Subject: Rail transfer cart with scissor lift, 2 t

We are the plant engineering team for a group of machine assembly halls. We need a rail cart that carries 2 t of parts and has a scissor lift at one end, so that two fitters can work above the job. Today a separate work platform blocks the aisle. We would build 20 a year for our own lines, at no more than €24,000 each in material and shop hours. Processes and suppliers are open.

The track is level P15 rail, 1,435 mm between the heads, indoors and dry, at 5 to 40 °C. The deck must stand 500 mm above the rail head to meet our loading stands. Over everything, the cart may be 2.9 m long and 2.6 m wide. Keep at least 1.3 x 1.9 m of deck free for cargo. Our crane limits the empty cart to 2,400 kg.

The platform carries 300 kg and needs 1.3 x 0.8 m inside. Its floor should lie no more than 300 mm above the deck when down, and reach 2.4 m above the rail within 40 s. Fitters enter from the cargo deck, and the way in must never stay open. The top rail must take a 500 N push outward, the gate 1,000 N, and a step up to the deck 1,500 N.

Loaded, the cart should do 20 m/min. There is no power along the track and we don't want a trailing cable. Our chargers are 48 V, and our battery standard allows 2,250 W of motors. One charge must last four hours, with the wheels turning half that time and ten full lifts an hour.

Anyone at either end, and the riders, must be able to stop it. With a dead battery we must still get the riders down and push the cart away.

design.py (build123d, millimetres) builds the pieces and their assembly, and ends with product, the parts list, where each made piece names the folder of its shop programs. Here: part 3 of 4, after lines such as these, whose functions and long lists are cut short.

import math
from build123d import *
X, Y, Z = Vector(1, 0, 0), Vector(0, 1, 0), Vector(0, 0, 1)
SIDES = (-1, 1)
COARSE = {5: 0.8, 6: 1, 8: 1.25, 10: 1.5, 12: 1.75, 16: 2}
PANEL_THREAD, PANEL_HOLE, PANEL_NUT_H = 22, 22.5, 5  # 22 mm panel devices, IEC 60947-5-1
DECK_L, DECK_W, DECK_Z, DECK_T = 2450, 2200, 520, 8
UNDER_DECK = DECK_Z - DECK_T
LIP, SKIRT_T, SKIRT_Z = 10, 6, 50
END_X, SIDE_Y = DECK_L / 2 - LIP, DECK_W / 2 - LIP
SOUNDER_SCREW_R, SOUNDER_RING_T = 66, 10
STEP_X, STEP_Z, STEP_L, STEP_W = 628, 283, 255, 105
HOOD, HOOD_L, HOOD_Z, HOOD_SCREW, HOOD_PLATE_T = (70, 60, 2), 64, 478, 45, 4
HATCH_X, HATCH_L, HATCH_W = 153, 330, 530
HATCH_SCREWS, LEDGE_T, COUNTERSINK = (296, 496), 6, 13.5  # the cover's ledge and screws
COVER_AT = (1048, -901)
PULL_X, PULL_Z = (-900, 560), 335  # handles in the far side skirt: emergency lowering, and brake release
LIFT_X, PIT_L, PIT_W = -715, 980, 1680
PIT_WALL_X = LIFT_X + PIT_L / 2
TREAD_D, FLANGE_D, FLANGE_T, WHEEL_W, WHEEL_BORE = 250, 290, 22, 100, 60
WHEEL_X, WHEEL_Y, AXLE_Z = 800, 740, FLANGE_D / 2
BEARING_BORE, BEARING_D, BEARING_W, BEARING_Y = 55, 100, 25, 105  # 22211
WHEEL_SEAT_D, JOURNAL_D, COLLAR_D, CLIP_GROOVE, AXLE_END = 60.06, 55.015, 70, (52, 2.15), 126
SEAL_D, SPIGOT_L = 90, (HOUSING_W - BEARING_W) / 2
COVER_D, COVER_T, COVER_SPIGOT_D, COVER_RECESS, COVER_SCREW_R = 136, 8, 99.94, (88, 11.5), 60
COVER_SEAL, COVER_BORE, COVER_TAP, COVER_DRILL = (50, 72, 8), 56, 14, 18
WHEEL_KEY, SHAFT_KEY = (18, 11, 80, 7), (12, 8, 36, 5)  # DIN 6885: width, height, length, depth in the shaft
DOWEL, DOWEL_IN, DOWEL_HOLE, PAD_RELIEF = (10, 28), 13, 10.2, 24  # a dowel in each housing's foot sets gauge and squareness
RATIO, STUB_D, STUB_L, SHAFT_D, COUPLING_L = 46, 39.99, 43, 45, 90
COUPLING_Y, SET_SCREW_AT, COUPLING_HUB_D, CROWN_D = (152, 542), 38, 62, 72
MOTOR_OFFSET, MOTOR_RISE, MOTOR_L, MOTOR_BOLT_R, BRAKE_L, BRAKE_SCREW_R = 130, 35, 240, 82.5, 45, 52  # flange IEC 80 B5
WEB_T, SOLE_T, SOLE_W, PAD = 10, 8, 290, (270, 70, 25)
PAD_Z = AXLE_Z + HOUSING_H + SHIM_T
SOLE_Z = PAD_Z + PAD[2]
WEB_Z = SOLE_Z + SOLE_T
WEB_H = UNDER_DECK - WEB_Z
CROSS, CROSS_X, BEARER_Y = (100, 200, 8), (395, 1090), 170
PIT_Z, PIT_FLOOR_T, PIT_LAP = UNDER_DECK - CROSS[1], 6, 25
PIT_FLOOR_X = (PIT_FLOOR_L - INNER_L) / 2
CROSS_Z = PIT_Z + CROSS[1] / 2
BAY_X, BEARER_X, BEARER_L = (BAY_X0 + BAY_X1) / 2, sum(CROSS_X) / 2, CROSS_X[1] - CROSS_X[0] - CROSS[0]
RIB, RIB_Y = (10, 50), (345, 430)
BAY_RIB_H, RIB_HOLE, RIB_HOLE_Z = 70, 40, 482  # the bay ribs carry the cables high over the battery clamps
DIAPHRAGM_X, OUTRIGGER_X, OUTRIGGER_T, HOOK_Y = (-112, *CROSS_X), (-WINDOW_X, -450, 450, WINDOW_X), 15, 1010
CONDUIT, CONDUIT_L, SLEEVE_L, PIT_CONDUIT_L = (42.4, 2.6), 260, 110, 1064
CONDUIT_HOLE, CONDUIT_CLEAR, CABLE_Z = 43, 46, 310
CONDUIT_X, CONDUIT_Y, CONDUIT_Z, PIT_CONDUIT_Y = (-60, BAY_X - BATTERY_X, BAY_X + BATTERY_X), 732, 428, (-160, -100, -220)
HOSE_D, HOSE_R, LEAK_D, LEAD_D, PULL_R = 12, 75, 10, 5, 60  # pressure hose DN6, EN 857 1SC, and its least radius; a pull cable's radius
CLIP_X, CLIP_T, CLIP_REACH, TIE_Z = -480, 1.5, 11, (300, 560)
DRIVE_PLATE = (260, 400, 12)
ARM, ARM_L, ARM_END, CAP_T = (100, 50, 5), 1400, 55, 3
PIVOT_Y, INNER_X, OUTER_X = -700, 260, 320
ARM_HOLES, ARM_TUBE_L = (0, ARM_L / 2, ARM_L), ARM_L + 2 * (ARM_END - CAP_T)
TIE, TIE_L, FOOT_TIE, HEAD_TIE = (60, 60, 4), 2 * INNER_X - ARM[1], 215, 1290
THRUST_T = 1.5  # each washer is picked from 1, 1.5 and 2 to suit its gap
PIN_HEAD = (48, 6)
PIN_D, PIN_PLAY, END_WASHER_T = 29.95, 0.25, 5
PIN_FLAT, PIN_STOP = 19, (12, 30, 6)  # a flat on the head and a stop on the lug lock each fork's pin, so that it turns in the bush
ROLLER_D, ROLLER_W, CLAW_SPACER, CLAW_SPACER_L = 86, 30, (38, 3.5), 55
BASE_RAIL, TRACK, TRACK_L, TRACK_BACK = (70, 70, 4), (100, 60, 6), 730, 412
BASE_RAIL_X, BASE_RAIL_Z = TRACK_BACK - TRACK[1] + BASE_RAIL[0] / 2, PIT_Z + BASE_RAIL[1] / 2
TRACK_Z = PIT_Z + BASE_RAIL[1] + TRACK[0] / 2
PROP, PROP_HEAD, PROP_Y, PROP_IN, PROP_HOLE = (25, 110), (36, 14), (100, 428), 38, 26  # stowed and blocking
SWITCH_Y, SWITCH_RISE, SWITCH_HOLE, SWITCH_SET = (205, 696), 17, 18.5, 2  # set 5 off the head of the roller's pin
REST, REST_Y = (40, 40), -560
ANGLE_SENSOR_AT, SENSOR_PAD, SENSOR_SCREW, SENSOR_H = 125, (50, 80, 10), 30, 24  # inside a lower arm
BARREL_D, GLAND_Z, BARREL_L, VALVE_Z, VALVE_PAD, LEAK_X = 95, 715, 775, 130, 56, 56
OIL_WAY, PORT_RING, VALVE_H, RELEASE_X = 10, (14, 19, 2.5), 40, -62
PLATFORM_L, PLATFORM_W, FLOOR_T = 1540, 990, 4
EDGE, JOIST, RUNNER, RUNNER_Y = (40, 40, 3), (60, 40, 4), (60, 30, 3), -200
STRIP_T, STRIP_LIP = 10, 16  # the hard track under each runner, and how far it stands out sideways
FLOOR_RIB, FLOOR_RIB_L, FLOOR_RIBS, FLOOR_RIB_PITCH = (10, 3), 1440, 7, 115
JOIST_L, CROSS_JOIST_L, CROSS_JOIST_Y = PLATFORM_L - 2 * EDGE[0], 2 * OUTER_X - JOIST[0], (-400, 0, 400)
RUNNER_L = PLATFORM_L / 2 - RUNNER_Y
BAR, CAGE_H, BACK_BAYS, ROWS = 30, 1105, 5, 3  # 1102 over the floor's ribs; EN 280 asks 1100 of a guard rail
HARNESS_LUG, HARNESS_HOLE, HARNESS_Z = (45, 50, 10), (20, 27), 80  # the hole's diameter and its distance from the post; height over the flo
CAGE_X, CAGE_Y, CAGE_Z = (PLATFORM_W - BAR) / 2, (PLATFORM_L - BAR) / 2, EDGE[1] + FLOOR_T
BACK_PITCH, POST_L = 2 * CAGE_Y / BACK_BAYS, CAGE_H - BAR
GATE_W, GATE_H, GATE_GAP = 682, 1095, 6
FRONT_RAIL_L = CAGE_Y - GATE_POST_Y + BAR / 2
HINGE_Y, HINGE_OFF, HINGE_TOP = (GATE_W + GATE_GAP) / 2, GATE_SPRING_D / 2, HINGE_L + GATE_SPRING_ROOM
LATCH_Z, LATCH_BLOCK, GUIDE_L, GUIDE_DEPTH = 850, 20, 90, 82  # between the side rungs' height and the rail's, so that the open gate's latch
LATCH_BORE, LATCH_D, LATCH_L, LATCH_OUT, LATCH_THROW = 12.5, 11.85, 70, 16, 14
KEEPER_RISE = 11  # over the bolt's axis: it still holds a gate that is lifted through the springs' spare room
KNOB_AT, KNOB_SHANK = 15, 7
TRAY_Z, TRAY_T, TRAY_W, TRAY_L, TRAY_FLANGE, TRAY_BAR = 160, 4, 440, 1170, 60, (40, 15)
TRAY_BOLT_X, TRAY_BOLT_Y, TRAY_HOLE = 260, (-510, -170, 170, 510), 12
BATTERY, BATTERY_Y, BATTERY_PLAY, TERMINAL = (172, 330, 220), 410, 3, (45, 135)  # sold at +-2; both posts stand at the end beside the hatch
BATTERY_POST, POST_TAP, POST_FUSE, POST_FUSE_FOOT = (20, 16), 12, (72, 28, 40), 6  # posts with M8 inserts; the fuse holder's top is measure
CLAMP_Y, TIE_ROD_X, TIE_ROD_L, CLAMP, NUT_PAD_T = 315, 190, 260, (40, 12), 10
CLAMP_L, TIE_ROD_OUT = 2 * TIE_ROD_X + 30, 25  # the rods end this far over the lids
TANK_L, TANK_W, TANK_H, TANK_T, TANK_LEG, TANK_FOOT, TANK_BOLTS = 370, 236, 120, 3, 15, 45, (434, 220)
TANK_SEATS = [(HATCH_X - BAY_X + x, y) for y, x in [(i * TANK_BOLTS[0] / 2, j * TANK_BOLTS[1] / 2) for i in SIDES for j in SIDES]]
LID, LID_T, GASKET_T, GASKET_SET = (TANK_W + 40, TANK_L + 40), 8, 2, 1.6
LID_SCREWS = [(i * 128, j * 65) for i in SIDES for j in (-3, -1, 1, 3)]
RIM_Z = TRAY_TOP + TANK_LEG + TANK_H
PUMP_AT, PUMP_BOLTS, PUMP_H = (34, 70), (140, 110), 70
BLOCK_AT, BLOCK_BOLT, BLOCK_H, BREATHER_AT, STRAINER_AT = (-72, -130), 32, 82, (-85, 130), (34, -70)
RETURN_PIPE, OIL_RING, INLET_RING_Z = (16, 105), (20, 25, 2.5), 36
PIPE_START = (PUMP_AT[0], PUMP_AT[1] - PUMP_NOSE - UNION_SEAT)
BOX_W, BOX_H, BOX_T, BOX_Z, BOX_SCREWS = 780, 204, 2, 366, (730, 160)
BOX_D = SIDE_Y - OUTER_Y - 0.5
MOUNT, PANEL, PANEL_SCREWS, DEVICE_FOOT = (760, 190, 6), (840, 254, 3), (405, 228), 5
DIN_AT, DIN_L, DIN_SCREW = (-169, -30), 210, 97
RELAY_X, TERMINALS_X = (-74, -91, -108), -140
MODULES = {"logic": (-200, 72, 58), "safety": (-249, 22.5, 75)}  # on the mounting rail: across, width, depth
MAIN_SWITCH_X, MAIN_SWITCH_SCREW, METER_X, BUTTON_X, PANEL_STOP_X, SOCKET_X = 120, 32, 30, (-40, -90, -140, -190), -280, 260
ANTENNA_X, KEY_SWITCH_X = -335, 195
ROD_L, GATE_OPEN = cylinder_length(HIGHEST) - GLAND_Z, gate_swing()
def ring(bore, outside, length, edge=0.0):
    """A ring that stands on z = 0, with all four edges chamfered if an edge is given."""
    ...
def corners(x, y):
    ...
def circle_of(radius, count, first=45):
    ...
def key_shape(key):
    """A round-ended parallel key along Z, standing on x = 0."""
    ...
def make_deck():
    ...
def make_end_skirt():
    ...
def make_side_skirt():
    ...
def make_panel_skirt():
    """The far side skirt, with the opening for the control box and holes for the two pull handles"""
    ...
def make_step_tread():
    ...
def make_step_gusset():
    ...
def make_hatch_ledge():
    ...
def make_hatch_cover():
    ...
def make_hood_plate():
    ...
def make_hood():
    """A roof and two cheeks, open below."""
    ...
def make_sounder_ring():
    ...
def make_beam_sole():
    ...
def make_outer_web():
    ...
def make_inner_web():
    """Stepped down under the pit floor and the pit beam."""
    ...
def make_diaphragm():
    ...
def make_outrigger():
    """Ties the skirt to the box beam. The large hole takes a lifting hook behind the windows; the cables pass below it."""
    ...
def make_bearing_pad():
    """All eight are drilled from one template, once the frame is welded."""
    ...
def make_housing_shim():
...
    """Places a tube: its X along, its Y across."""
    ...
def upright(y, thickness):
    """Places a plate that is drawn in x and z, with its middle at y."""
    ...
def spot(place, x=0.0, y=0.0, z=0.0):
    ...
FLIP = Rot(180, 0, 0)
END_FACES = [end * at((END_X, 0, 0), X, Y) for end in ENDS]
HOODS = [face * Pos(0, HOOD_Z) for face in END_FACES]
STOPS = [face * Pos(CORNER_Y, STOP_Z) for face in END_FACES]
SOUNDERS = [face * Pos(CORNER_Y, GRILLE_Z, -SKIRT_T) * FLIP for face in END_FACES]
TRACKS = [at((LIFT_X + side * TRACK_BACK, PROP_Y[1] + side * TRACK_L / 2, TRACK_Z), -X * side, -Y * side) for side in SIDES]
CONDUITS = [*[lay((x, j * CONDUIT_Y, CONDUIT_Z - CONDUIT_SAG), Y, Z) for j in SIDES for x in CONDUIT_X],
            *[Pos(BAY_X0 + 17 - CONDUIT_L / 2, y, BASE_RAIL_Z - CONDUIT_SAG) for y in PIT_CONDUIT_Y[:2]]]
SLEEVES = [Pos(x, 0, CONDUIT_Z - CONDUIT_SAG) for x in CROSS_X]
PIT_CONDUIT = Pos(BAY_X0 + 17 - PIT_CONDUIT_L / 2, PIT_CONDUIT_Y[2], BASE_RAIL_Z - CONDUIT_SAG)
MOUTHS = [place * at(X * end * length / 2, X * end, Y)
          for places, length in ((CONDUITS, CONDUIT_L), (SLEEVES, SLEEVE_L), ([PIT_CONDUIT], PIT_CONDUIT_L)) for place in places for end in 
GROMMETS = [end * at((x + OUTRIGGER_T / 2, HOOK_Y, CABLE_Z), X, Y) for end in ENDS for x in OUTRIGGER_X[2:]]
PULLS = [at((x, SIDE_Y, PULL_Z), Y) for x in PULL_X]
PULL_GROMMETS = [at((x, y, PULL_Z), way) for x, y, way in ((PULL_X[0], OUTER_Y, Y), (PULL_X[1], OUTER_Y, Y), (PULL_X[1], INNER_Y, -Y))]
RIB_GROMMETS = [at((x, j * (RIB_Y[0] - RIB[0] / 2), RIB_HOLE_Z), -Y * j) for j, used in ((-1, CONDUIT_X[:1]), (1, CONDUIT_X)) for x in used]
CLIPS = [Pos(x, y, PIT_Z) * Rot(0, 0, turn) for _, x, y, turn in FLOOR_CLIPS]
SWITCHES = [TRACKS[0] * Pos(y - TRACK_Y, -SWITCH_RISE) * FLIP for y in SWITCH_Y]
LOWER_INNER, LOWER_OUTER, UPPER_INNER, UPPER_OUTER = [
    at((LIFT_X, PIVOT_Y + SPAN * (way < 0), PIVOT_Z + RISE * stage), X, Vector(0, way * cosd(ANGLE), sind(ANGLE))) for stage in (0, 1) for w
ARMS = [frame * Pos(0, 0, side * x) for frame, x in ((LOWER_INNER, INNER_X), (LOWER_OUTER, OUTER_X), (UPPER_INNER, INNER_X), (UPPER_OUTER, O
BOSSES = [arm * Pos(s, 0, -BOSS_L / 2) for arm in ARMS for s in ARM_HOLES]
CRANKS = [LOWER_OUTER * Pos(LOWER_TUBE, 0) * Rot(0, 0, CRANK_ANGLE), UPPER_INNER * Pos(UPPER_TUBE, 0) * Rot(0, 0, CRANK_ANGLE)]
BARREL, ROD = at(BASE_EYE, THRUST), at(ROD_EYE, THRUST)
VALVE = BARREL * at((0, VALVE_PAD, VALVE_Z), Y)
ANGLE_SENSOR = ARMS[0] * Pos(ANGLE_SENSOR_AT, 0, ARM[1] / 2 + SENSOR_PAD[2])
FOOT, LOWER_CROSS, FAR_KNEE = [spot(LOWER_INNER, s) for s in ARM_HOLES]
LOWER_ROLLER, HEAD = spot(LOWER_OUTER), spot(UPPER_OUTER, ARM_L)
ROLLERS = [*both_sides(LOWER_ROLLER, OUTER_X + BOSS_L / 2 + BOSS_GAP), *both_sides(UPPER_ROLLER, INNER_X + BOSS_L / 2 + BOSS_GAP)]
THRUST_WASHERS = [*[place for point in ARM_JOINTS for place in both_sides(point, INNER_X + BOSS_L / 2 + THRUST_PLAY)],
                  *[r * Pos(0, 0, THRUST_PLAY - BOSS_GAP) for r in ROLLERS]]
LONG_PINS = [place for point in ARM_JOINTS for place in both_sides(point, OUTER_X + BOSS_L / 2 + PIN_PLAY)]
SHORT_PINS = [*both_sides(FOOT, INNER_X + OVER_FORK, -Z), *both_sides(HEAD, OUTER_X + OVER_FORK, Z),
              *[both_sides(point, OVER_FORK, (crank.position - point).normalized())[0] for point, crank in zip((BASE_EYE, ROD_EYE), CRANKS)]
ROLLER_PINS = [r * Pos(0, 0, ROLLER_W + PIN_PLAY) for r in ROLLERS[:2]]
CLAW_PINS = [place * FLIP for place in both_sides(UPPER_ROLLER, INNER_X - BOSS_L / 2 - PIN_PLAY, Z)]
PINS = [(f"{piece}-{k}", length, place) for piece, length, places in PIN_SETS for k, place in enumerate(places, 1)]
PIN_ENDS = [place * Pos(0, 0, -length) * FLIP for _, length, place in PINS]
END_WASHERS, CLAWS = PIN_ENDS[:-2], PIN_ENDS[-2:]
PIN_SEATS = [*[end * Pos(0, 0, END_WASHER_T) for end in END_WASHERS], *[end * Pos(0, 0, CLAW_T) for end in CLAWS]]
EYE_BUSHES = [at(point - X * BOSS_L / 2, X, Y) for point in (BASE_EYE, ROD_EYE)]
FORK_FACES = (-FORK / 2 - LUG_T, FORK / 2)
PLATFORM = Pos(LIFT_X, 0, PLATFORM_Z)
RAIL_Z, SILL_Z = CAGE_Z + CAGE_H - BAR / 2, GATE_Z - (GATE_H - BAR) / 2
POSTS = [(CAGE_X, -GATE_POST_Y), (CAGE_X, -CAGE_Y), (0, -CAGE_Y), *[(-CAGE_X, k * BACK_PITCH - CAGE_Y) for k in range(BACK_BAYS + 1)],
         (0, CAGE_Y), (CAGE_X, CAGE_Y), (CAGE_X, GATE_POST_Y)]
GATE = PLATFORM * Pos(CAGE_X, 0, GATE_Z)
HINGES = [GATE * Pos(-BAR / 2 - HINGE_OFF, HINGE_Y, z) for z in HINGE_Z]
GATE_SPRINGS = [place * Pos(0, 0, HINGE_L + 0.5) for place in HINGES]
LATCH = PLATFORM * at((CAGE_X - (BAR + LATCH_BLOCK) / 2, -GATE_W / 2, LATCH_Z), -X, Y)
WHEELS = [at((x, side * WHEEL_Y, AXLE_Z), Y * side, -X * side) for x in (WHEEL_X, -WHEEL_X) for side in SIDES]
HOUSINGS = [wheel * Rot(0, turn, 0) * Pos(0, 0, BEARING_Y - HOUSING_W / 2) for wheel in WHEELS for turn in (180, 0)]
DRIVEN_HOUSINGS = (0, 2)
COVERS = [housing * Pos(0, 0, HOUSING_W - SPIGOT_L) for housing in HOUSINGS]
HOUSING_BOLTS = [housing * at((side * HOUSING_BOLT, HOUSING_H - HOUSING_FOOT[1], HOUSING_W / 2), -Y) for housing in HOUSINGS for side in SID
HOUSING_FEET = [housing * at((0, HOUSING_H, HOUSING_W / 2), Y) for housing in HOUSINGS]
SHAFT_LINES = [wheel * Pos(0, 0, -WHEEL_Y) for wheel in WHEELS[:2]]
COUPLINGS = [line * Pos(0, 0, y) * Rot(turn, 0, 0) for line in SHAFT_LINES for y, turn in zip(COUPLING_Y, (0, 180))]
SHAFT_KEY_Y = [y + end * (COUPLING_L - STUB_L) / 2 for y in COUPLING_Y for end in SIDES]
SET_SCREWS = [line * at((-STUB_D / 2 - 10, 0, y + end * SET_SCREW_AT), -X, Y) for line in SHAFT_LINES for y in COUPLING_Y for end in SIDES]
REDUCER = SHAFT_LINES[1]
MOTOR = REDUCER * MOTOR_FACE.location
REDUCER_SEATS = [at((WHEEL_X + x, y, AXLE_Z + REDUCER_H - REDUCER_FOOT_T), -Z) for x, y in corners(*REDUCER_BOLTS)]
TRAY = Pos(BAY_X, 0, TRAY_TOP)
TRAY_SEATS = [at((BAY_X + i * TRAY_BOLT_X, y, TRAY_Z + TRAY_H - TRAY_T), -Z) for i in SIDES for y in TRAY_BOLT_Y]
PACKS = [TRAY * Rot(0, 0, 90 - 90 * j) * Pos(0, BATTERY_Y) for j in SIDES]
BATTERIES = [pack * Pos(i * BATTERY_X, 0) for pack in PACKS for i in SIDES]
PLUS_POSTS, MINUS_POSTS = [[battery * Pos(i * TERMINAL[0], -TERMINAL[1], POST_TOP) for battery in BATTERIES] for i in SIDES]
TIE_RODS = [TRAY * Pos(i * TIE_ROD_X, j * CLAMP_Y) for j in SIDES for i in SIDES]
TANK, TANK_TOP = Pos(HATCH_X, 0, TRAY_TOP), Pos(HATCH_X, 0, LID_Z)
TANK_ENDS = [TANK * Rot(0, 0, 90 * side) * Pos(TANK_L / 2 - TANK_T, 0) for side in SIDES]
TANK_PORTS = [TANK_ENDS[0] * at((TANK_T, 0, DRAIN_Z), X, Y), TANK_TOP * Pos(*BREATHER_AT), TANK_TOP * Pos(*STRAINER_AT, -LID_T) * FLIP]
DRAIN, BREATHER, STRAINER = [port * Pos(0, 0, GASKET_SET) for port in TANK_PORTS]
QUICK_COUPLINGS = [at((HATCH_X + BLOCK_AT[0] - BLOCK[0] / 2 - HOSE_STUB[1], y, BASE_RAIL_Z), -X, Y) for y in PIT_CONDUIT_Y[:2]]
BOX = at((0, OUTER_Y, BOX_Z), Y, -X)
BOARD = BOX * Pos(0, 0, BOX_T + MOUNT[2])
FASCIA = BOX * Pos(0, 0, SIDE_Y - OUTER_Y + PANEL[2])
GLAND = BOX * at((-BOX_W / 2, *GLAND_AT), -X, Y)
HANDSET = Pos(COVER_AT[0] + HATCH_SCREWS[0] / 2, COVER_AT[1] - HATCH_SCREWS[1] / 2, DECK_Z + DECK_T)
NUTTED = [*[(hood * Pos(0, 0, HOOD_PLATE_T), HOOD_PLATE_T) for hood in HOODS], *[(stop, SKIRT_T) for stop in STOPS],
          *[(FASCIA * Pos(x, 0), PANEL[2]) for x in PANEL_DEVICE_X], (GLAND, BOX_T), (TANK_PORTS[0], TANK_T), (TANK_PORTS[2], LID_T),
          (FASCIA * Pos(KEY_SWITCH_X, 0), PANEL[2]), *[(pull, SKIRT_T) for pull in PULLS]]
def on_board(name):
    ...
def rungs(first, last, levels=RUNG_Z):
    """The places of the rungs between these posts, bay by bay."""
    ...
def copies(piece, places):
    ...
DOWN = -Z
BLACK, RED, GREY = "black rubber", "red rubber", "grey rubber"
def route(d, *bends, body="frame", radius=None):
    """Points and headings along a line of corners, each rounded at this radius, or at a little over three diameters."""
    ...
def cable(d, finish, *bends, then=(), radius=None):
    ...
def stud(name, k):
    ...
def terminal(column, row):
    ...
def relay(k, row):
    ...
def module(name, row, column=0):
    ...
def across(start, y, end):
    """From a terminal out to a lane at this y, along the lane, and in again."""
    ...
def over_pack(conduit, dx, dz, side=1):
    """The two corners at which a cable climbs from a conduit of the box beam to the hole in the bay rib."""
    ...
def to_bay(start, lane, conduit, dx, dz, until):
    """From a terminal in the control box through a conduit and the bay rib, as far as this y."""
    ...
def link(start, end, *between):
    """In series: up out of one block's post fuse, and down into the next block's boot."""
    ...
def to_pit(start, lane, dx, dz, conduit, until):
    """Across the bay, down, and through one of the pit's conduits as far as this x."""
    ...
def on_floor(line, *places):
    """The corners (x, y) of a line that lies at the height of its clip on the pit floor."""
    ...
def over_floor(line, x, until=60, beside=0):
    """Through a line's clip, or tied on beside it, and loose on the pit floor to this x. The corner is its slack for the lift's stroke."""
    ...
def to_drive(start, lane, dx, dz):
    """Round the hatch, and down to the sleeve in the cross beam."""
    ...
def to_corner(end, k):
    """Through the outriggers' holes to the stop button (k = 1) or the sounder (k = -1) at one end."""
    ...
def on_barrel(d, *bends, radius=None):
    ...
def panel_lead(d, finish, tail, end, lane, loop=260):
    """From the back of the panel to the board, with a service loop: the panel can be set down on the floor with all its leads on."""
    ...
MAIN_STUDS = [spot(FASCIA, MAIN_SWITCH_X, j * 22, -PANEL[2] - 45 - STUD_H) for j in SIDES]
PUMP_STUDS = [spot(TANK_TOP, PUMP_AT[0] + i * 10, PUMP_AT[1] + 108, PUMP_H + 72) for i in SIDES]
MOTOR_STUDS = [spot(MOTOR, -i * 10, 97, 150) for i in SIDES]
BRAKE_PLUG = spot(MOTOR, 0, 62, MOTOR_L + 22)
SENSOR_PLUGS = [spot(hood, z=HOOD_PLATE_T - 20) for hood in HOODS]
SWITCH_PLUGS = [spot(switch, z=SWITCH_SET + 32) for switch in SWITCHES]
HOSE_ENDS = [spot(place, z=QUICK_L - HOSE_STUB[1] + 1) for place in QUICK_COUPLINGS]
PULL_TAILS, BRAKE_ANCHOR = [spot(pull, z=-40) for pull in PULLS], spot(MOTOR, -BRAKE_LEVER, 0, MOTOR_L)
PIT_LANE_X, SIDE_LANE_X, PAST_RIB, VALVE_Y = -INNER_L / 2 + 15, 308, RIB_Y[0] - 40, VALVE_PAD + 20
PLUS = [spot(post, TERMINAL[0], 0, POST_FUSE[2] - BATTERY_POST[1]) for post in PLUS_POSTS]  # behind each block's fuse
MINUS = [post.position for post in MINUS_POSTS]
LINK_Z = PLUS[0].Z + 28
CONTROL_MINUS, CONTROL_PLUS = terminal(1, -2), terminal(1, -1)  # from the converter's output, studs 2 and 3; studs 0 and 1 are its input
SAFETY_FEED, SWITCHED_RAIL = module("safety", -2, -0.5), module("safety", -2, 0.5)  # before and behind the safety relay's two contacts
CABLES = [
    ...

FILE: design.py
    link(PLUS[2], MINUS[1], (MINUS[1].X, 230, LINK_Z)),
    link(PLUS[1], MINUS[0]),
    link(PLUS[0], MINUS[3], *[(SIDE_LANE_X, y, z) for y, z in ((-250, LINK_Z), (-120, MINUS[3].Z), (120, MINUS[3].Z), (250, LINK_Z))]),
    panel_lead(8, RED, MAIN_STUDS[1], stud("fuse", 1), 1002),
    panel_lead(8, RED, MAIN_STUDS[0], stud("main contactor", 1), 992),
    cable(8, RED, *across(stud("main contactor", 0), 972, stud("controller", 0))),
    cable(8, RED, *across(stud("main contactor", 0), 972, stud("pump contactor", 0))),
    panel_lead(5, RED, MAIN_STUDS[0], stud("fuse block", 2), 1010),
    cable(3, RED, *across(stud("fuse block", 3), 930, stud("converter", 1))),
    cable(5, RED, *across(stud("fuse", 1), 1003, stud("fuse block", 0))),
    panel_lead(4, BLACK, spot(FASCIA, ANTENNA_X, 0, -19), stud("receiver", 1), 1030),
    cable(3, BLACK, *across(stud("controller", 1), 960, stud("converter", 0))),
    cable(3, BLACK, *across(stud("converter", 2), 945, CONTROL_MINUS)),
    cable(3, RED, *across(stud("converter", 3), 945, CONTROL_PLUS)),
    cable(4, GREY, *across(stud("receiver", 0), 965, terminal(-1, -2))),
    cable(6, GREY, *across(terminal(-1, -1), 942, module("logic", -1))),
    # The stop chain, the switched rail, and what the logic module switches
    cable(4, GREY, *across(terminal(0, -2), 950, SAFETY_FEED)),
    cable(3, GREY, *across(stud("receiver", 0), 958, module("safety", -1))),
    panel_lead(3, GREY, spot(FASCIA, PANEL_STOP_X, 0, -40), module("safety", 0), 1027),
    cable(3, RED, *across(SWITCHED_RAIL, 950, spot(on_board("main contactor"), 15, 0, 70))),
    cable(3, BLACK, *across(spot(on_board("main contactor"), -15, 0, 70), 954, CONTROL_MINUS)),
    *[cable(3, RED, *across(SWITCHED_RAIL, 946, relay(k, -0.5))) for k in range(3)],
    *[cable(3, GREY, *across(module("logic", -2, k - 1), 938, relay(k, 0))) for k in range(3)],
    cable(3, GREY, *across(relay(2, -1), 945, spot(on_board("pump contactor"), 15, 0, 70))),
    cable(4, GREY, *across(module("logic", -2, 2), 956, spot(on_board("controller"), 0, -40, 70))),
    *[panel_lead(3, GREY, spot(FASCIA, x, 0, -40), terminal(-1, k % 4 - 1), 1027) for k, x in enumerate((*BUTTON_X, KEY_SWITCH_X))],
    *[panel_lead(3, GREY, spot(FASCIA, METER_X + 4 * i, 0, -40), stud("converter", i < 0), 1027) for i in SIDES],
    *[panel_lead(5, finish, spot(FASCIA, SOCKET_X, 4 * k, -40), pole, 1022) for k, finish, pole in ((-1, RED, stud("fuse block", 1)), (1, BLACK, stud("controller", 1)))],
    *[cable(8, finish, *to_bay(start, lane, 1, 8 * i, 6, PAST_RIB + 8 * i), PUMP_STUDS[i > 0] + Y * (60 + 7 * i), PUMP_STUDS[i > 0])
      for i, finish, start, lane in ((-1, BLACK, stud("controller", 1), 1012), (1, RED, stud("pump contactor", 1), 980))],
    *[cable(6, BLACK, *to_drive(stud("controller", 2 + (i > 0)), 1016 + 5 * i, 10 * i, 0), (MOTOR_STUDS[0].X, 10 * i, CONDUIT_Z), MOTOR_STUDS[i > 0]) for i in SIDES],
    cable(5, GREY, *to_drive(relay(0, 1), 965, 0, -2), (472, 0, CONDUIT_Z - 2), (472, 0, 280), BRAKE_PLUG + Z * 38, BRAKE_PLUG),
    cable(5, GREY, *to_drive(terminal(1, 2), 975, 0, 11), SENSOR_PLUGS[0] - Vector(48, 0, 39), SENSOR_PLUGS[0] - X * 12, SENSOR_PLUGS[0]),
    cable(5, GREY, *to_pit(terminal(1, 1), 990, -6, 10, 2, PIT_LANE_X), (PIT_LANE_X, -60, BASE_RAIL_Z + 10), (PIT_LANE_X, 0, 405),
          SENSOR_PLUGS[1] + Vector(55, 0, -40), SENSOR_PLUGS[1] + X * 55, SENSOR_PLUGS[1]),
    *[cable(5, GREY, *to_pit(terminal(1, k), 997 + 6 * k, 6 * k, -2 - 8 * k, 2, PIT_LANE_X),
            (PIT_LANE_X, plug.Y - 70, BASE_RAIL_Z - 2 - 8 * k), (PIT_LANE_X, plug.Y, plug.Z), plug) for k, plug in enumerate(SWITCH_PLUGS)],
    cable(LEAD_D, GREY, *to_pit(relay(1, 1), 983, 9, 10, 1, -390), *over_floor(2, -520),
          then=on_barrel(LEAD_D, (70, VALVE_Y, VALVE_Z + 20), (70, VALVE_Y, VALVE_Z + 60), (18, VALVE_Y, VALVE_Z + 60))),
    cable(LEAD_D, GREY, *to_pit(terminal(0, 1), 977, 3, -10, 1, -390), *over_floor(2, -535, beside=-10),
          then=on_barrel(LEAD_D, (90, VALVE_Y + 20, VALVE_Z + 25), (90, VALVE_Y + 95, VALVE_Z + 25), (0, VALVE_Y + 95, VALVE_Z), (0, VALVE_Y + 70, VALVE_Z))),
    cable(LEAD_D, GREY, *to_pit(terminal(0, 0), 970, -3, 11, 0, -390), *over_floor(3, -860, -640),
          then=route(LEAD_D, *[spot(ANGLE_SENSOR, x, 0, z) for x, z in ((-65, 80), (0, 80), (0, SENSOR_H))], body="lower inner")),
    *[cable(5, GREY, start, (start.X, HOOK_Y, start.Z), (340, HOOK_Y, CABLE_Z + 3.2 * k), *to_corner(0, k))
      for k, start in ((-1, module("logic", 1)), (1, module("safety", 1)))],
    *[cable(5, GREY, *to_bay(start, 1025, 0, -9, 4 * k, 0), *over_pack(0, -9, 4 * k, -1)[::-1], (CONDUIT_X[0] - 9, -900, CONDUIT_Z + 4 * k),
            (CONDUIT_X[0] - 80, -HOOK_Y, CABLE_Z + 3.2 * k), *to_corner(1, k))
      for k, start in ((-1, module("logic", 2)), (1, module("safety", 2)))],
    # Hoses DN6 with G1/4 ends: valve block to lowering valve, and leak oil from the rod side
    cable(HOSE_D, BLACK, HOSE_ENDS[0], (-385, PIT_CONDUIT_Y[0], BASE_RAIL_Z), *over_floor(0, -700, -80), radius=HOSE_R,
          then=on_barrel(HOSE_D, (173, VALVE_Y - 85, VALVE_Z), (173, VALVE_Y, VALVE_Z), (48, VALVE_Y, VALVE_Z), radius=HOSE_R)),
    cable(LEAK_D, BLACK, HOSE_ENDS[1], (-385, PIT_CONDUIT_Y[1], BASE_RAIL_Z), *over_floor(1, -565), radius=PULL_R,
          then=on_barrel(LEAK_D, (150, -20, 170), (LEAK_X, 0, 230), (LEAK_X, 0, GLAND_Z - 30), radius=PULL_R)),
    # Pull cables in their sheaths: to the lowering valve's release, and to the brake's
    cable(LEAD_D, RED, PULL_TAILS[0], (PULL_X[0], 800, PULL_Z), *on_floor(4, (PULL_X[0], 700), (PULL_X[0], -135), (-775, -135), (-775, -60)), radius=PULL_R,
          then=on_barrel(LEAD_D, (-160, VALVE_Y - 70, VALVE_Z), (-160, VALVE_Y, VALVE_Z), (RELEASE_X, VALVE_Y, VALVE_Z), radius=PULL_R)),
    cable(LEAD_D, RED, PULL_TAILS[1], (PULL_X[1], 520, PULL_Z), (PULL_X[1], 300, BRAKE_ANCHOR.Z), (PULL_X[1], BRAKE_ANCHOR.Y, BRAKE_ANCHOR.Z), BRAKE_ANCHOR, radius=PULL_R),
]


# The words of the product's description


def named(piece, *numbers):
    return [f"{piece}-{k}" for k in numbers]


def series(piece, first, last):
    return named(piece, *range(first, last + 1))


def joined(how, one, others):
    return [[other, one, how] for other in others]


def paired(how, these, those):
    return [[a, b, how] for a, b in zip(these, those)]


def put(what, way=Z, travel=300, then=None):
    """A step of the order. Then is the further move that takes the piece out of a pit or recess."""
    return {"put": [what] if isinstance(what, str) else what, **({"path": [way * travel, then]} if then else {"from": way, "travel": travel})}


def group(name, first, *steps):
    return {"group": name, "steps": [{"put": [first] if isinstance(first, str) else first}, *steps]}


def way_of(place, axis=Z):
    return spot(place, *axis) - place.position


def made(material, finish, *names):
    return {name: {"folder": name.lower().replace(" ", "_"), "material": material, "finish": finish} for name in names}


def bought(name, finish, grams, *threads, **more):
    return {"bought": name, "finish": finish, "grams": grams, "material": "steel", **({"threads": list(threads)} if threads else {}), **more}


def thread(male, d, start, end, pitch=None):
    return {"male": male, "d": d, "pitch": pitch or COARSE[d], "from": start, "to": end}


def panel_part(name, finish, grams, length=18):
    return bought(name, finish, grams, thread(True, PANEL_THREAD, [0, 0, 0], [0, 0, -length], 1.5))


def arm_copies(*arms):
    return [name for k in arms for name in (f"Arm-{k}", *series("Arm cap", 2 * k - 1, 2 * k), *series("Boss", 3 * k - 2, 3 * k), *series("Bush", 3 * k - 2, 3 * k))]


def end_name(k):
    return f"End washer-{k}" if k <= len(END_WASHERS) else f"Claw-{k - len(END_WASHERS)}"


def pin_copies(*pins):
    return [name for k in pins for name in (PINS[k - 1][0], end_name(k), f"Pin washer-{k}", f"Pin bolt-{k}", f"Grease nipple-{k}")]


def end_steps(k):
    out = way_of(PIN_ENDS[k - 1])
    return [put(end_name(k), out, 25), put(f"Pin washer-{k}", out, 20), put(f"Pin bolt-{k}", out, 25)]


def pin_steps(*pins, then=None, ends=True):
    """Each pin goes in from the side of its head; its nipple, washer and bolt follow."""
    steps = []
    for k in pins:
        name, length, place = PINS[k - 1]
        steps += [put(name, way_of(place), length + 25, then), put(f"Grease nipple-{k}", way_of(place), 50, then), *(end_steps(k) if ends else [])]
    return steps

def arm_group(k):
    along = way_of(ARMS[k - 1], X)
    return group(f"arm {k}", f"Arm-{k}", put(f"Arm cap-{2 * k - 1}", -along, 20), put(f"Arm cap-{2 * k}", along, 20))


def boss_steps(first, last):
    """The bosses of these arms are welded last, on mandrels whose collars set the frame's width; then the bushes are pressed in."""
    return [put(series(piece, 3 * first - 2, 3 * last), X, 70) for piece in ("Boss", "Bush")]


def roller_steps(k):
    out = way_of(ROLLERS[k - 1])
    return [group(f"roller {k}", f"Roller-{k}", put(f"Roller bush-{k}", out, 40)), put(f"Thrust washer-{8 + k}", out, 20), put(f"@roller {k}", out, 40),
            *pin_steps(14 + k, ends=k <= 2)]


def cover_name(h):
    driven = [k + 1 for k in DRIVEN_HOUSINGS]
    return f"Seal cover-{driven.index(h) + 1}" if h in driven else f"Blind cover-{h - sum(k < h for k in driven)}"


def axle_name(k):
    return f"Drive axle-{k}" if k <= 2 else f"Idler axle-{k - 2}"


def wheel_copies(k):
    return [axle_name(k), f"Wheel-{k}", f"Wheel key-{k}", f"Wheel spacer-{k}", *series("Bearing inner", 2 * k - 1, 2 * k), *series("Circlip", 2 * k - 1, 2 * k)]


def wheel_steps(k):
    out, keyed = way_of(WHEELS[k - 1]), way_of(WHEELS[k - 1], X)
    steps = [put(f"Wheel key-{k}", keyed, 20), put(f"Wheel-{k}", out, 190), put(f"Wheel spacer-{k}", out, 90)]
    for h, way in ((2 * k - 1, -out), (2 * k, out)):
        steps += [group(f"housing {h}", f"Housing-{h}", put(f"Housing seal-{h}", -way, 20), put(f"Dowel-{h}", Z, 20),
                        put(f"Grease nipple-{len(PINS) + h}", way_of(HOUSINGS[h - 1] * HOUSING_PORT.location), 20)), put(f"@housing {h}", way, 130),
                  put([f"Bearing inner-{h}", f"Bearing outer-{h}"], way, 110), put(f"Circlip-{h}", way, 85), put(cover_name(h), way, 90),
                  put(series("Cover screw", 4 * h - 3, 4 * h), way, 25), put(f"Housing shim-{h}", Z, 20)]
    if k <= 2:
        steps += [put(f"Cover seal-{k}", -out, 70), put(f"Shaft key-{4 * k}", keyed, 20)]
    return group(f"wheel set {k}", axle_name(k), *steps)


def shaft_steps(k):
    out, keyed = way_of(WHEELS[k - 1]), way_of(WHEELS[k - 1], X)
    return [put(f"Shaft key-{4 * k - 3}", keyed, 20), put([f"Coupling-{2 * k - 1}", f"Coupling hub-{2 * k - 1}"], out, 60),
            group(f"shaft {k}", f"Drive shaft-{k}", put(series("Shaft key", 4 * k - 2, 4 * k - 1), keyed, 20)), put(f"@shaft {k}", out, 60),
            put([f"Coupling-{2 * k}", f"Coupling hub-{2 * k}"], out, 60), wheel_steps(k), put(f"@wheel set {k}", out, 60),
            put(series("Set screw", 4 * k - 3, 4 * k), -keyed, 20)]


def beam_group(k):
    out = Y * SIDES[k - 1]
    return group(f"beam {k}", f"Beam sole-{k}", put(f"Inner web-{k}"), put(series("Diaphragm", 3 * k - 2, 3 * k)), put(f"Outer web-{k}"),
                 put(series("Conduit", 3 * k - 2, 3 * k), out, 280), put(named("Bearing pad", 2 * k - 1, 2 * k, 2 * k + 3, 2 * k + 4), DOWN, 50))


def bush_step(k):
    """A conduit's bush is reached from above in the pit, and from below elsewhere."""
    mouth = MOUTHS[k - 1]
    return put(f"Conduit bush-{k}", way_of(mouth), *((16, Z * 250) if mouth.position.X < PIT_WALL_X else (40, DOWN * 450)))


def hinge(name, on, moves, point, axis=X, **more):
    return {"name": name, "type": "hinge", "on": on, "moves": moves, "at": point, "axis": axis, **more}


if __name__ == "__main__":
    assembly = Compound(children=[
        Pos(0, 0, UNDER_DECK) * make_deck(),  # Deck-1
        *copies(make_end_skirt(), [face * Pos(0, 0, -SKIRT_T) for face in END_FACES]),  # End skirt
        upright(SKIRT_T / 2 - SIDE_Y, SKIRT_T) * make_side_skirt(),  # Side skirt-1
        upright(SIDE_Y - SKIRT_T / 2, SKIRT_T) * make_panel_skirt(),  # Panel skirt-1
        Pos(STEP_X, -SIDE_Y - STEP_W / 2, STEP_Z - SKIRT_T) * make_step_tread(),  # Step tread-1
        *copies(make_step_gusset(), [at((STEP_X + i * (STEP_L - SKIRT_T) / 2 + SKIRT_T / 2, -SIDE_Y, STEP_Z - SKIRT_T), -X, -Y) for i in SIDES]),  # Step gusset
        Pos(HATCH_X, 0, UNDER_DECK - LEDGE_T) * make_hatch_ledge(),  # Hatch ledge-1
        Pos(*COVER_AT, DECK_Z) * make_hatch_cover(),  # Hatch cover-1
        *copies(make_hatch_screw(), [Pos(HATCH_X + x, y, UNDER_DECK + SUNK_HEAD[1]) for x, y in corners(*HATCH_SCREWS)]),  # Hatch screw
        *copies(make_hood_plate(), HOODS),  # Hood plate
        *copies(make_hood(), [hood * at((0, HOOD[1] / 2, HOOD_PLATE_T + HOOD_L / 2), -Y) for hood in HOODS]),  # Hood
        *copies(make_sounder_ring(), SOUNDERS),  # Sounder ring

        *copies(make_beam_sole(), [Pos(0, j * WHEEL_Y, SOLE_Z) for j in SIDES]),  # Beam sole
        *copies(make_outer_web(), [upright(j * (WHEEL_Y + BEARING_Y), WEB_T) for j in SIDES]),  # Outer web
        *copies(make_inner_web(), [upright(j * (WHEEL_Y - BEARING_Y), WEB_T) for j in SIDES]),  # Inner web
        *copies(make_diaphragm(), [at((x - WEB_T / 2, j * WHEEL_Y, WEB_Z + WEB_H / 2), X, Y) for j in SIDES for x in DIAPHRAGM_X]),  # Diaphragm
        *copies(make_outrigger(), [at((x - j * OUTRIGGER_T / 2, 0, 0), X * j, Y * j) for j in SIDES for x in OUTRIGGER_X]),  # Outrigger
        *copies(make_bearing_pad(), [Pos(x, j * (WHEEL_Y + k * BEARING_Y), PAD_Z) for x in (WHEEL_X, -WHEEL_X) for j in SIDES for k in SIDES]),  # Bearing pad
        Pos(PIT_FLOOR_X, 0, PIT_Z - PIT_FLOOR_T) * make_pit_floor(),  # Pit floor-1
        lay((PIT_WALL_X + CROSS[0] / 2, 0, CROSS_Z), Y, -X) * make_pit_beam(),  # Pit beam-1
        *copies(make_cross_beam(), [lay((x, 0, CROSS_Z), Y, -X) for x in CROSS_X]),  # Cross beam
        *copies(make_bearer(), [Pos(BEARER_X, j * BEARER_Y, CROSS_Z) for j in SIDES]),  # Bearer
        *copies(make_bay_rib(), [upright(j * RIB_Y[0], RIB[0]) for j in SIDES]),  # Bay rib
        *copies(make_deck_rib(), [Pos(BEARER_X, j * RIB_Y[1], UNDER_DECK - RIB[1] / 2) for j in SIDES]),  # Deck rib
        *copies(make_tray_bar(), [lay((BAY_X + i * TRAY_BOLT_X, 0, PIT_Z - TRAY_BAR[1] / 2), Y, -X) for i in SIDES]),  # Tray bar
        Pos(WHEEL_X, 0, PIT_Z - DRIVE_PLATE[2]) * make_drive_plate(),  # Drive plate-1
        *copies(make_conduit(), CONDUITS),  # Conduit
        *copies(make_sleeve(), SLEEVES),  # Sleeve
        PIT_CONDUIT * make_pit_conduit(),  # Pit conduit-1
        *copies(grommet(RIB_HOLE, RIB[0] + 2), RIB_GROMMETS),  # Rib grommet
        *copies(grommet(CONDUIT[0] - 2 * CONDUIT[1], 12), MOUTHS),  # Conduit bush
        *copies(grommet(PANEL_HOLE, OUTRIGGER_T + 2), GROMMETS + PULL_GROMMETS),  # Grommet
        CLIPS[0] * p_clip(HOSE_D),  # Hose clip-1
        CLIPS[1] * p_clip(LEAK_D),  # Leak hose clip-1
        *copies(p_clip(LEAD_D), CLIPS[2:]),  # Cable clip
        *copies(button_screw(8), [Pos(x, y, PIT_Z + CLIP_T) for x, y in CLIP_SCREWS]),  # Clip screw
        *copies(make_base_rail(), [lay((LIFT_X + i * BASE_RAIL_X, 0, BASE_RAIL_Z), Y, -X * i) for i in SIDES]),  # Base rail
        *copies(make_track(), TRACKS),  # Track
        *copies(make_prop_guide(), [track * at((TRACK_L / 2, TRACK[0] / 2, TRACK[1] / 2), Y) for track in TRACKS]),  # Prop guide
        *copies(make_rest_post(), [lay((LIFT_X + i * OUTER_X, REST_Y, PIT_Z), Z, -Y) for i in SIDES]),  # Rest post
        *copies(make_foot_lug(), [place * Pos(0, 0, z) for place in [at(FOOT + X * i * INNER_X, X, Y) for i in SIDES] for z in FORK_FACES]),  # Foot lug
        *copies(make_maintenance_pin(), [Pos(LIFT_X + i * (TRACK_BACK - PROP_IN), PROP_Y[0], TRACK_Z + TRACK[0] / 2) for i in SIDES]),  # Maintenance pin

        *copies(make_arm(), ARMS),  # Arm
        *copies(make_arm_cap(), [arm * at((ARM_L / 2 + end * ARM_TUBE_L / 2, 0, 0), X * end, Y) for arm in ARMS for end in SIDES]),  # Arm cap
        *copies(make_boss(), BOSSES),  # Boss
        *copies(make_bush(), BOSSES + EYE_BUSHES),  # Bush
        *copies(make_arm_tie(), [frame * lay((s, 0, 0), Z, X) for frame, s in ((LOWER_INNER, FOOT_TIE), (LOWER_INNER, HEAD_TIE), (UPPER_INNER, HEAD_TIE))]),  # Arm tie
        CRANKS[0] * lay((0, 0, 0), Z, X) * make_lower_tube(),  # Lower tube-1
        CRANKS[1] * lay((0, 0, 0), Z, X) * make_upper_tube(),  # Upper tube-1
        *copies(make_cylinder_lug(), [crank * Pos(0, 0, z) for crank in CRANKS for z in FORK_FACES]),  # Cylinder lug
        *copies(make_roller(), ROLLERS),  # Roller
        *copies(make_roller_bush(), ROLLERS),  # Roller bush
        *copies(ring(30.5, 48, THRUST_T), THRUST_WASHERS),  # Thrust washer
        *copies(make_long_pin(), LONG_PINS),  # Long pin
        *copies(make_short_pin(), SHORT_PINS),  # Short pin
        *copies(make_pin_stop(), [place * Pos(PIN_FLAT + PIN_PLAY + PIN_STOP[0] / 2, 0, -PIN_PLAY) for place in SHORT_PINS]),  # Pin stop
        *copies(make_roller_pin(), ROLLER_PINS),  # Roller pin
        *copies(make_claw_pin(), CLAW_PINS),  # Claw pin
        *copies(make_claw_spacer(), [claw * lay((0, 0, -PIN_PLAY - CLAW_SPACER_L / 2), Z, X) for claw in CLAWS]),  # Claw spacer
        *copies(make_claw(), CLAWS),  # Claw
        *copies(make_end_washer(), END_WASHERS),  # End washer
        *copies(ring(*WASHER[10]), PIN_SEATS),  # Pin washer
        *copies(hex_bolt(10, 20), [seat * Pos(0, 0, WASHER[10][2]) for seat in PIN_SEATS]),  # Pin bolt
        *copies(make_grease_nipple(), [place * Pos(0, 0, PIN_HEAD[1]) for _, _, place in PINS]),  # Grease nipple
        ANGLE_SENSOR * Pos(0, 0, -SENSOR_PAD[2]) * make_sensor_pad(),  # Sensor pad-1
        ANGLE_SENSOR * make_angle_sensor(),  # Angle sensor-1
        BARREL * make_cylinder_barrel(),  # Cylinder barrel-1
        BARREL * make_cylinder_gland(),  # Cylinder gland-1
        BARREL * Pos(0, 0, GLAND_Z + 26) * ring(48.4, 60, 7, 1),  # Rod seal-1
        BARREL * Pos(0, 0, BARREL_L - 6) * ring(49, 58, 8),  # Rod wiper-1
        ROD * make_cylinder_rod(),  # Cylinder rod-1
        ROD * eye(-1),  # Rod eye-1
        ROD * Pos(0, 0, -ROD_L) * make_piston(),  # Piston-1
        ROD * Pos(0, 0, -ROD_L - 28.5) * ring(68, 82, 7, 1),  # Piston seal-1
        VALVE * Pos(0, 0, PORT_RING[2] * 0.4) * o_ring(*PORT_RING),  # Port ring-1
        VALVE * make_lowering_valve(),  # Lowering valve-1
        *copies(cap_screw(6, 50), [VALVE * Pos(0, j * 22, VALVE_H) for j in SIDES]),  # Valve screw
        VALVE * Pos(0, 0, VALVE_H) * make_pressure_sensor(),  # Pressure sensor-1
        *copies(make_hose_tie(), [BARREL * Pos(0, 0, z) for z in TIE_Z]),  # Hose tie

        *copies(make_platform_side(), [PLATFORM * lay((i * (PLATFORM_W - EDGE[0]) / 2, 0, EDGE[1] / 2), Y, X * i) for i in SIDES]),  # Platform side
        *copies(make_platform_end(), [PLATFORM * lay((0, j * (PLATFORM_L - EDGE[0]) / 2, EDGE[1] / 2), X, Y * j) for j in SIDES]),  # Platform end
        *copies(make_joist(), [PLATFORM * lay((i * OUTER_X, 0, JOIST[1] / 2), Y, X) for i in SIDES]),  # Joist
        *copies(make_cross_joist(), [PLATFORM * Pos(0, y, EDGE[1] / 2) for y in CROSS_JOIST_Y]),  # Cross joist
        *copies(make_runner(), [PLATFORM * lay((i * OUTER_X, RUNNER_Y + RUNNER_L / 2, -RUNNER[1] / 2), Y, X) for i in SIDES]),  # Runner
        *copies(make_wear_strip(), [PLATFORM * Pos(i * (OUTER_X + STRIP_LIP / 2), RUNNER_Y + RUNNER_L / 2, -RUNNER[1] - STRIP_T) for i in SIDES]),  # Wear strip
        *copies(make_head_lug(), [at(HEAD + X * (i * OUTER_X + z), X, Y) for i in SIDES for z in FORK_FACES]),  # Head lug
        PLATFORM * Pos(0, 0, EDGE[1]) * make_platform_floor(),  # Platform floor-1
        *copies(make_floor_rib(), [PLATFORM * lay(((k - FLOOR_RIBS // 2) * FLOOR_RIB_PITCH, 0, CAGE_Z + FLOOR_RIB[1] / 2), Y, X) for k in range(FLOOR_RIBS)]),  # Floor rib
        PLATFORM * lay((-CAGE_X, 0, RAIL_Z), Y, -X) * make_back_rail(),  # Back rail-1
        *copies(make_side_rail(), [PLATFORM * lay((0, j * CAGE_Y, RAIL_Z), X, Y * j) for j in SIDES]),  # Side rail
        *copies(make_front_rail(), [PLATFORM * lay((CAGE_X, j * (CAGE_Y - FRONT_RAIL_L / 2), RAIL_Z), Y * j, X) for j in SIDES]),  # Front rail
        *copies(make_rail_cap(), [PLATFORM * at((CAGE_X, j * (CAGE_Y - FRONT_RAIL_L), RAIL_Z), Y * j) for j in SIDES]),  # Rail cap
        *copies(make_cage_post(), [PLATFORM * lay((x, y, CAGE_Z + POST_L / 2), Z, X) for x, y in POSTS]),  # Cage post
        *copies(make_harness_lug(), [PLATFORM * at((BAR / 2 - CAGE_X, POSTS[k][1] - HARNESS_LUG[2] / 2, CAGE_Z + HARNESS_Z), Y) for k in (4, 7)]),  # Harness lug
        *copies(make_back_rung(), rungs(3, 8) + rungs(3, 4, [SILL_Z]) + rungs(7, 8, [SILL_Z])),  # Back rung
        *copies(make_side_rung(), rungs(1, 3) + rungs(8, 10)),  # Side rung
        *copies(make_front_rung(), rungs(0, 1) + rungs(10, 11) + rungs(0, 1, [SILL_Z]) + rungs(10, 11, [SILL_Z])),  # Front rung
        *copies(make_gate_stile(), [GATE * lay((0, j * (GATE_W - BAR) / 2, 0), Z, Y * j) for j in SIDES]),  # Gate stile
        *copies(make_gate_rail(), [GATE * lay((0, 0, k * (GATE_H - BAR) / 2), Y, Z * k) for k in SIDES]),  # Gate rail
        GATE * lay((0, 0, 0), Z, X) * make_gate_bar(),  # Gate bar-1
        *copies(make_gate_rung(), [GATE * lay((0, j * (GATE_W - BAR) / 4, k * (GATE_H - BAR) / ROWS / 2), Y, Z) for j in SIDES for k in SIDES]),  # Gate rung
        PLATFORM * at((CAGE_X + BAR / 2, -GATE_W / 2 - GATE_GAP, LATCH_Z), X, Y) * make_gate_stop(),  # Gate stop-1
        *copies(hinge_half(-1), HINGES),  # Hinge pin
        *copies(hinge_half(1), HINGES),  # Hinge socket
        *copies(make_gate_spring(), GATE_SPRINGS),  # Gate spring
        *copies(ring(*HINGE_WASHER), [place * Pos(0, 0, HINGE_TOP) for place in HINGES]),  # Hinge washer
        *copies(hex_bolt(8, 16), [place * Pos(0, 0, HINGE_TOP + HINGE_WASHER[2]) for place in HINGES]),  # Hinge bolt
        LATCH * make_latch_guide(),  # Latch guide-1
        PLATFORM * at((CAGE_X - BAR / 2, -GATE_W / 2, LATCH_Z + KEEPER_RISE), -Z, -Y) * make_latch_keeper(),  # Latch keeper-1
        LATCH * at((-LATCH_OUT, 0, 0), X, Z) * make_latch_bolt(),  # Latch bolt-1
        LATCH * at((LATCH_L - LATCH_OUT, 0, 0), X, Z) * make_latch_spring(),  # Latch spring-1
        LATCH * Pos(KNOB_AT, 0, LATCH_D / 2) * make_latch_knob(),  # Latch knob-1

        *copies(make_wheel(), WHEELS),  # Wheel
        *copies(make_drive_axle(), WHEELS[:2]),  # Drive axle
        *copies(make_idler_axle(), WHEELS[2:]),  # Idler axle
        *copies(key_shape(WHEEL_KEY), [wheel * Pos(WHEEL_BORE / 2 - WHEEL_KEY[3], 0) for wheel in WHEELS]),  # Wheel key
        *copies(make_wheel_spacer(), [wheel * Pos(0, 0, WHEEL_W / 2) for wheel in WHEELS]),  # Wheel spacer
        *copies(make_housing(), HOUSINGS),  # Housing
        *copies(make_housing_shim(), HOUSING_FEET),  # Housing shim
        *copies(make_dowel(), [foot * Pos(0, 0, -DOWEL_IN) for foot in HOUSING_FEET]),  # Dowel
        *copies(make_grease_nipple(), [housing * HOUSING_PORT.location for housing in HOUSINGS]),  # Grease nipple
        *copies(lip_seal(COLLAR_D, SEAL_D, 10), [housing * Pos(0, 0, 2) for housing in HOUSINGS]),  # Housing seal
        *copies(make_bearing_inner(), [housing * Pos(0, 0, SPIGOT_L) for housing in HOUSINGS]),  # Bearing inner
        *copies(make_bearing_outer(), [housing * Pos(0, 0, SPIGOT_L) for housing in HOUSINGS]),  # Bearing outer
        *copies(make_circlip(), COVERS),  # Circlip
        *copies(make_seal_cover(), [COVERS[k] for k in DRIVEN_HOUSINGS]),  # Seal cover
        *copies(lip_seal(*COVER_SEAL), [COVERS[k] * Pos(0, 0, SPIGOT_L + COVER_T) * FLIP for k in DRIVEN_HOUSINGS]),  # Cover seal
        *copies(make_blind_cover(), [place for k, place in enumerate(COVERS) if k not in DRIVEN_HOUSINGS]),  # Blind cover
        *copies(cap_screw(6, 20), [place * Pos(x, y, SPIGOT_L + COVER_T) for place in COVERS for x, y in circle_of(COVER_SCREW_R, 4)]),  # Cover screw
        *copies(ring(*WASHER[16]), HOUSING_BOLTS),  # Housing washer
        *copies(hex_bolt(16, 50), [seat * Pos(0, 0, WASHER[16][2]) for seat in HOUSING_BOLTS]),  # Housing bolt
        *copies(make_drive_shaft(), [line * Pos(0, 0, sum(COUPLING_Y) / 2) for line in SHAFT_LINES]),  # Drive shaft
        *copies(make_coupling(), COUPLINGS),  # Coupling
        *copies(make_coupling_hub(), COUPLINGS),  # Coupling hub
        *copies(make_set_screw(), SET_SCREWS),  # Set screw
        *copies(key_shape(SHAFT_KEY), [line * Pos(round(STUB_D) / 2 - SHAFT_KEY[3], 0, y) for line in SHAFT_LINES for y in SHAFT_KEY_Y]),  # Shaft key
        REDUCER * make_reducer_case(),  # Reducer case-1
        REDUCER * make_reducer_output(),  # Reducer output-1
        MOTOR * make_reducer_input(),  # Reducer input-1
        MOTOR * make_travel_motor(),  # Travel motor-1
        MOTOR * make_motor_rotor(),  # Motor rotor-1
        MOTOR * Pos(0, 0, MOTOR_L) * make_brake(),  # Brake-1
        MOTOR * Pos(0, 0, MOTOR_L) * make_brake_disc(),  # Brake disc-1
        *copies(hex_bolt(10, 25), [MOTOR * Pos(x, y, 12) for x, y in circle_of(MOTOR_BOLT_R, 4)]),  # Motor bolt
        *copies(cap_screw(6, 55), [MOTOR * Pos(x, y, MOTOR_L + BRAKE_L) for x, y in circle_of(BRAKE_SCREW_R, 3, 30)]),  # Brake screw
        *copies(ring(*WASHER[12]), REDUCER_SEATS),  # Reducer washer
        *copies(hex_bolt(12, 35), [seat * Pos(0, 0, WASHER[12][2]) for seat in REDUCER_SEATS]),  # Reducer bolt

        TRAY * Pos(0, 0, -TRAY_T) * make_tray(),  # Tray-1
        *copies(ring(*WASHER[10]), TRAY_SEATS),  # Tray washer
        *copies(hex_bolt(10, 20), [seat * Pos(0, 0, WASHER[10][2]) for seat in TRAY_SEATS]),  # Tray bolt
        *copies(make_battery_frame(), PACKS),  # Battery frame
        *copies(make_battery(), BATTERIES),  # Battery
        *copies(make_post_fuse(), PLUS_POSTS),  # Post fuse
        *copies(cap_screw(8, 16), [post * Pos(0, 0, POST_FUSE_FOOT) for post in PLUS_POSTS]),  # Post screw
        *copies(make_terminal_boot(), MINUS_POSTS),  # Terminal boot
        *copies(make_battery_clamp(), [TRAY * Pos(0, j * CLAMP_Y, BATTERY[2] + CLAMP[1] / 2) for j in SIDES]),  # Battery clamp
        *copies(make_tie_rod(), [rod * Pos(0, 0, BATTERY[2] + TIE_ROD_OUT) for rod in TIE_RODS]),  # Tie rod

        *copies(ring(*CLAMP_WASHER), [rod * Pos(0, 0, BATTERY[2] + CLAMP[1]) for rod in TIE_RODS]),  # Clamp washer
        *copies(make_lock_nut(), [rod * Pos(0, 0, BATTERY[2] + CLAMP[1] + CLAMP_WASHER[2]) for rod in TIE_RODS]),  # Lock nut
        *copies(make_nut_pad(), [place * Pos(0, 0, -TRAY_T - NUT_PAD_T) for place in [*TIE_RODS, *[TRAY * Pos(*seat) for seat in TANK_SEATS]]]),  # Nut pad
        *copies(hex_bolt(8, 16), [TRAY * Pos(x, y, TANK_T) for x, y in TANK_SEATS]),  # Tank bolt
        TANK * Pos(0, 0, TANK_LEG) * make_tank_shell(),  # Tank shell-1
        TANK_ENDS[0] * make_drain_end(),  # Drain end-1
        TANK_ENDS[1] * make_tank_end(),  # Tank end-1
        Pos(HATCH_X, 0, RIM_Z) * make_tank_rim(),  # Tank rim-1
        Pos(HATCH_X, 0, RIM_Z + LID_T) * make_tank_gasket(),  # Tank gasket-1
        TANK_TOP * Pos(0, 0, -LID_T) * make_tank_lid(),  # Tank lid-1
        *copies(cap_screw(6, 20), [TANK_TOP * Pos(x, y) for x, y in LID_SCREWS]),  # Lid screw
        TANK_TOP * Pos(*PUMP_AT) * make_pump(),  # Pump-1
        *copies(cap_screw(8, 16), [TANK_TOP * Pos(x, y, 8) for x, y in PUMP_HOLES]),  # Pump screw
        TANK_TOP * Pos(*BLOCK_AT) * make_valve_block(),  # Valve block-1
        *copies(cap_screw(8, 90), [TANK_TOP * Pos(x, y, BLOCK_H) for x, y in BLOCK_HOLES]),  # Block screw
        TANK_TOP * Pos(*PIPE_START, PUMP_H) * make_pressure_pipe(),  # Pressure pipe-1
        *copies(make_quick_coupling(), QUICK_COUPLINGS),  # Quick coupling
        BREATHER * make_breather(),  # Breather-1
        STRAINER * make_strainer(),  # Strainer-1
        DRAIN * make_drain_cock(),  # Drain cock-1
        *copies(ring(PANEL_THREAD + 0.5, 32, GASKET_T), TANK_PORTS),  # Port washer
        TANK_TOP * Pos(*STRAINER_AT, INLET_RING_Z) * o_ring(*OIL_RING),  # Inlet ring-1
        TANK_TOP * Pos(*BLOCK_AT, 0.4 * OIL_RING[2]) * o_ring(*OIL_RING),  # Return ring-1

        BOX * make_box_shell(),  # Box shell-1
        *copies(make_box_wall(), [BOX * at((0, k * (BOX_H / 2 - BOX_T), BOX_D / 2), Y * k) for k in SIDES]),  # Box wall
        BOX * Pos(0, 0, BOX_T) * make_mounting_plate(),  # Mounting plate-1
        *copies(hex_bolt(8, 20), [BOARD * Pos(x, y) for x, y in corners(*BOX_SCREWS)]),  # Box bolt
        on_board("controller") * device("controller"),  # Motor controller-1
        on_board("fuse") * device("fuse"),  # Fuse-1
        *copies(device("main contactor"), [on_board("main contactor"), on_board("pump contactor")]),  # Contactor
        on_board("converter") * device("converter"),  # Converter-1
        on_board("receiver") * device("receiver"),  # Radio receiver-1
        on_board("fuse block") * device("fuse block"),  # Fuse block-1
        *copies(cap_screw(5, 10), [BOARD * Pos(x, y, DEVICE_FOOT) for x, y in DEVICE_SCREWS]),  # Device screw
        BOARD * Pos(*DIN_AT) * make_din_rail(),  # Mounting rail-1
        *copies(cap_screw(5, 6), [BOARD * Pos(x, y, 1) for x, y in DIN_SCREWS]),  # Rail screw
        *copies(rail_module(16, 66), [BOARD * Pos(x, DIN_AT[1]) for x in RELAY_X]),  # Relay
        BOARD * Pos(TERMINALS_X, DIN_AT[1]) * rail_module(44, 50),  # Terminal block-1
        BOARD * Pos(MODULES["logic"][0], DIN_AT[1]) * rail_module(*MODULES["logic"][1:]),  # Logic module-1
        BOARD * Pos(MODULES["safety"][0], DIN_AT[1]) * rail_module(*MODULES["safety"][1:]),  # Safety relay-1
        GLAND * make_cable_gland(),  # Cable gland-1
        FASCIA * Pos(0, 0, -PANEL[2]) * make_control_panel(),  # Control panel-1
        FASCIA * Pos(MAIN_SWITCH_X, 0, -PANEL[2]) * make_main_switch(),  # Main switch-1
        FASCIA * Pos(METER_X, 0) * make_battery_meter(),  # Battery meter-1
        *copies(make_push_button(), [FASCIA * Pos(x, 0) for x in BUTTON_X]),  # Push button
        FASCIA * Pos(SOCKET_X, 0) * make_charging_socket(),  # Charging socket-1
        FASCIA * Pos(ANTENNA_X, 0) * make_antenna(),  # Antenna-1
        FASCIA * Pos(KEY_SWITCH_X, 0) * make_key_switch(),  # Key switch-1
        *copies(make_pull_handle(), PULLS),  # Pull handle
        *copies(make_stop_button(), [*STOPS, FASCIA * Pos(PANEL_STOP_X, 0)]),  # Stop button
        *copies(make_distance_sensor(), [hood * Pos(0, 0, HOOD_PLATE_T) for hood in HOODS]),  # Distance sensor
        *copies(nut(PANEL_THREAD, 27, PANEL_NUT_H), [place * Pos(0, 0, -wall - PANEL_NUT_H) for place, wall in NUTTED]),  # Ring nut
        *copies(button_screw(), [hood * Pos(i * HOOD_SCREW, 0, HOOD_PLATE_T) for hood in HOODS for i in SIDES]),  # Button screw
        *copies(button_screw(), [FASCIA * Pos(MAIN_SWITCH_X, j * MAIN_SWITCH_SCREW) for j in SIDES]),  # Button screw
        *copies(button_screw(), [FASCIA * Pos(i * PANEL_SCREWS[0], j * PANEL_SCREWS[1] / 2) for i in (-1, 0, 1) for j in SIDES]),  # Button screw
        *copies(make_sounder(), [place * Pos(0, 0, SOUNDER_RING_T) for place in SOUNDERS]),  # Sounder
        *copies(cap_screw(5, 10), [place * Pos(0, j * SOUNDER_SCREW_R, SOUNDER_RING_T + 3) for place in SOUNDERS for j in SIDES]),  # Device screw
        *copies(cap_screw(5, 10), [ANGLE_SENSOR * Pos(0, j * SENSOR_SCREW, DEVICE_FOOT) for j in SIDES]),  # Device screw
        *copies(make_lift_switch(), [place * Pos(0, 0, SWITCH_SET) for place in SWITCHES]),  # Lift switch
        *copies(nut(18, 24, SWITCH_NUT_H), [place * Pos(0, 0, z) for z in (-TRACK[2] - SWITCH_NUT_H, 0) for place in SWITCHES]),  # Switch nut
        HANDSET * make_handset(),  # Handset-1
    ])

    S235, S355, C45, STEEL = "mild steel S235", "structural steel S355", "steel C45", "steel"
    YELLOW, DARK, BLUE, LIGHT = "#f7c80a paint", "#34373b paint", "#2f62b5 paint", "#d5d7d6 paint"
    CYLINDER, REDUCER_UNIT = "hydraulic cylinder 80/50 x 450, 160 bar, eyes bored 36 H7", "helical-bevel reducer 46:1, 600 N m, two output ends"
    MOTOR_UNIT, BRAKE_UNIT = "DC motor 48 V 750 W 1450 rpm, flange IEC 80 B5", "spring-applied brake 10 N m, 24 V 25 W, with hand release"
    PUMP_UNIT = "gear pump 1.6 cm3, 160 bar, with DC motor 48 V 1500 W 2800 rpm"
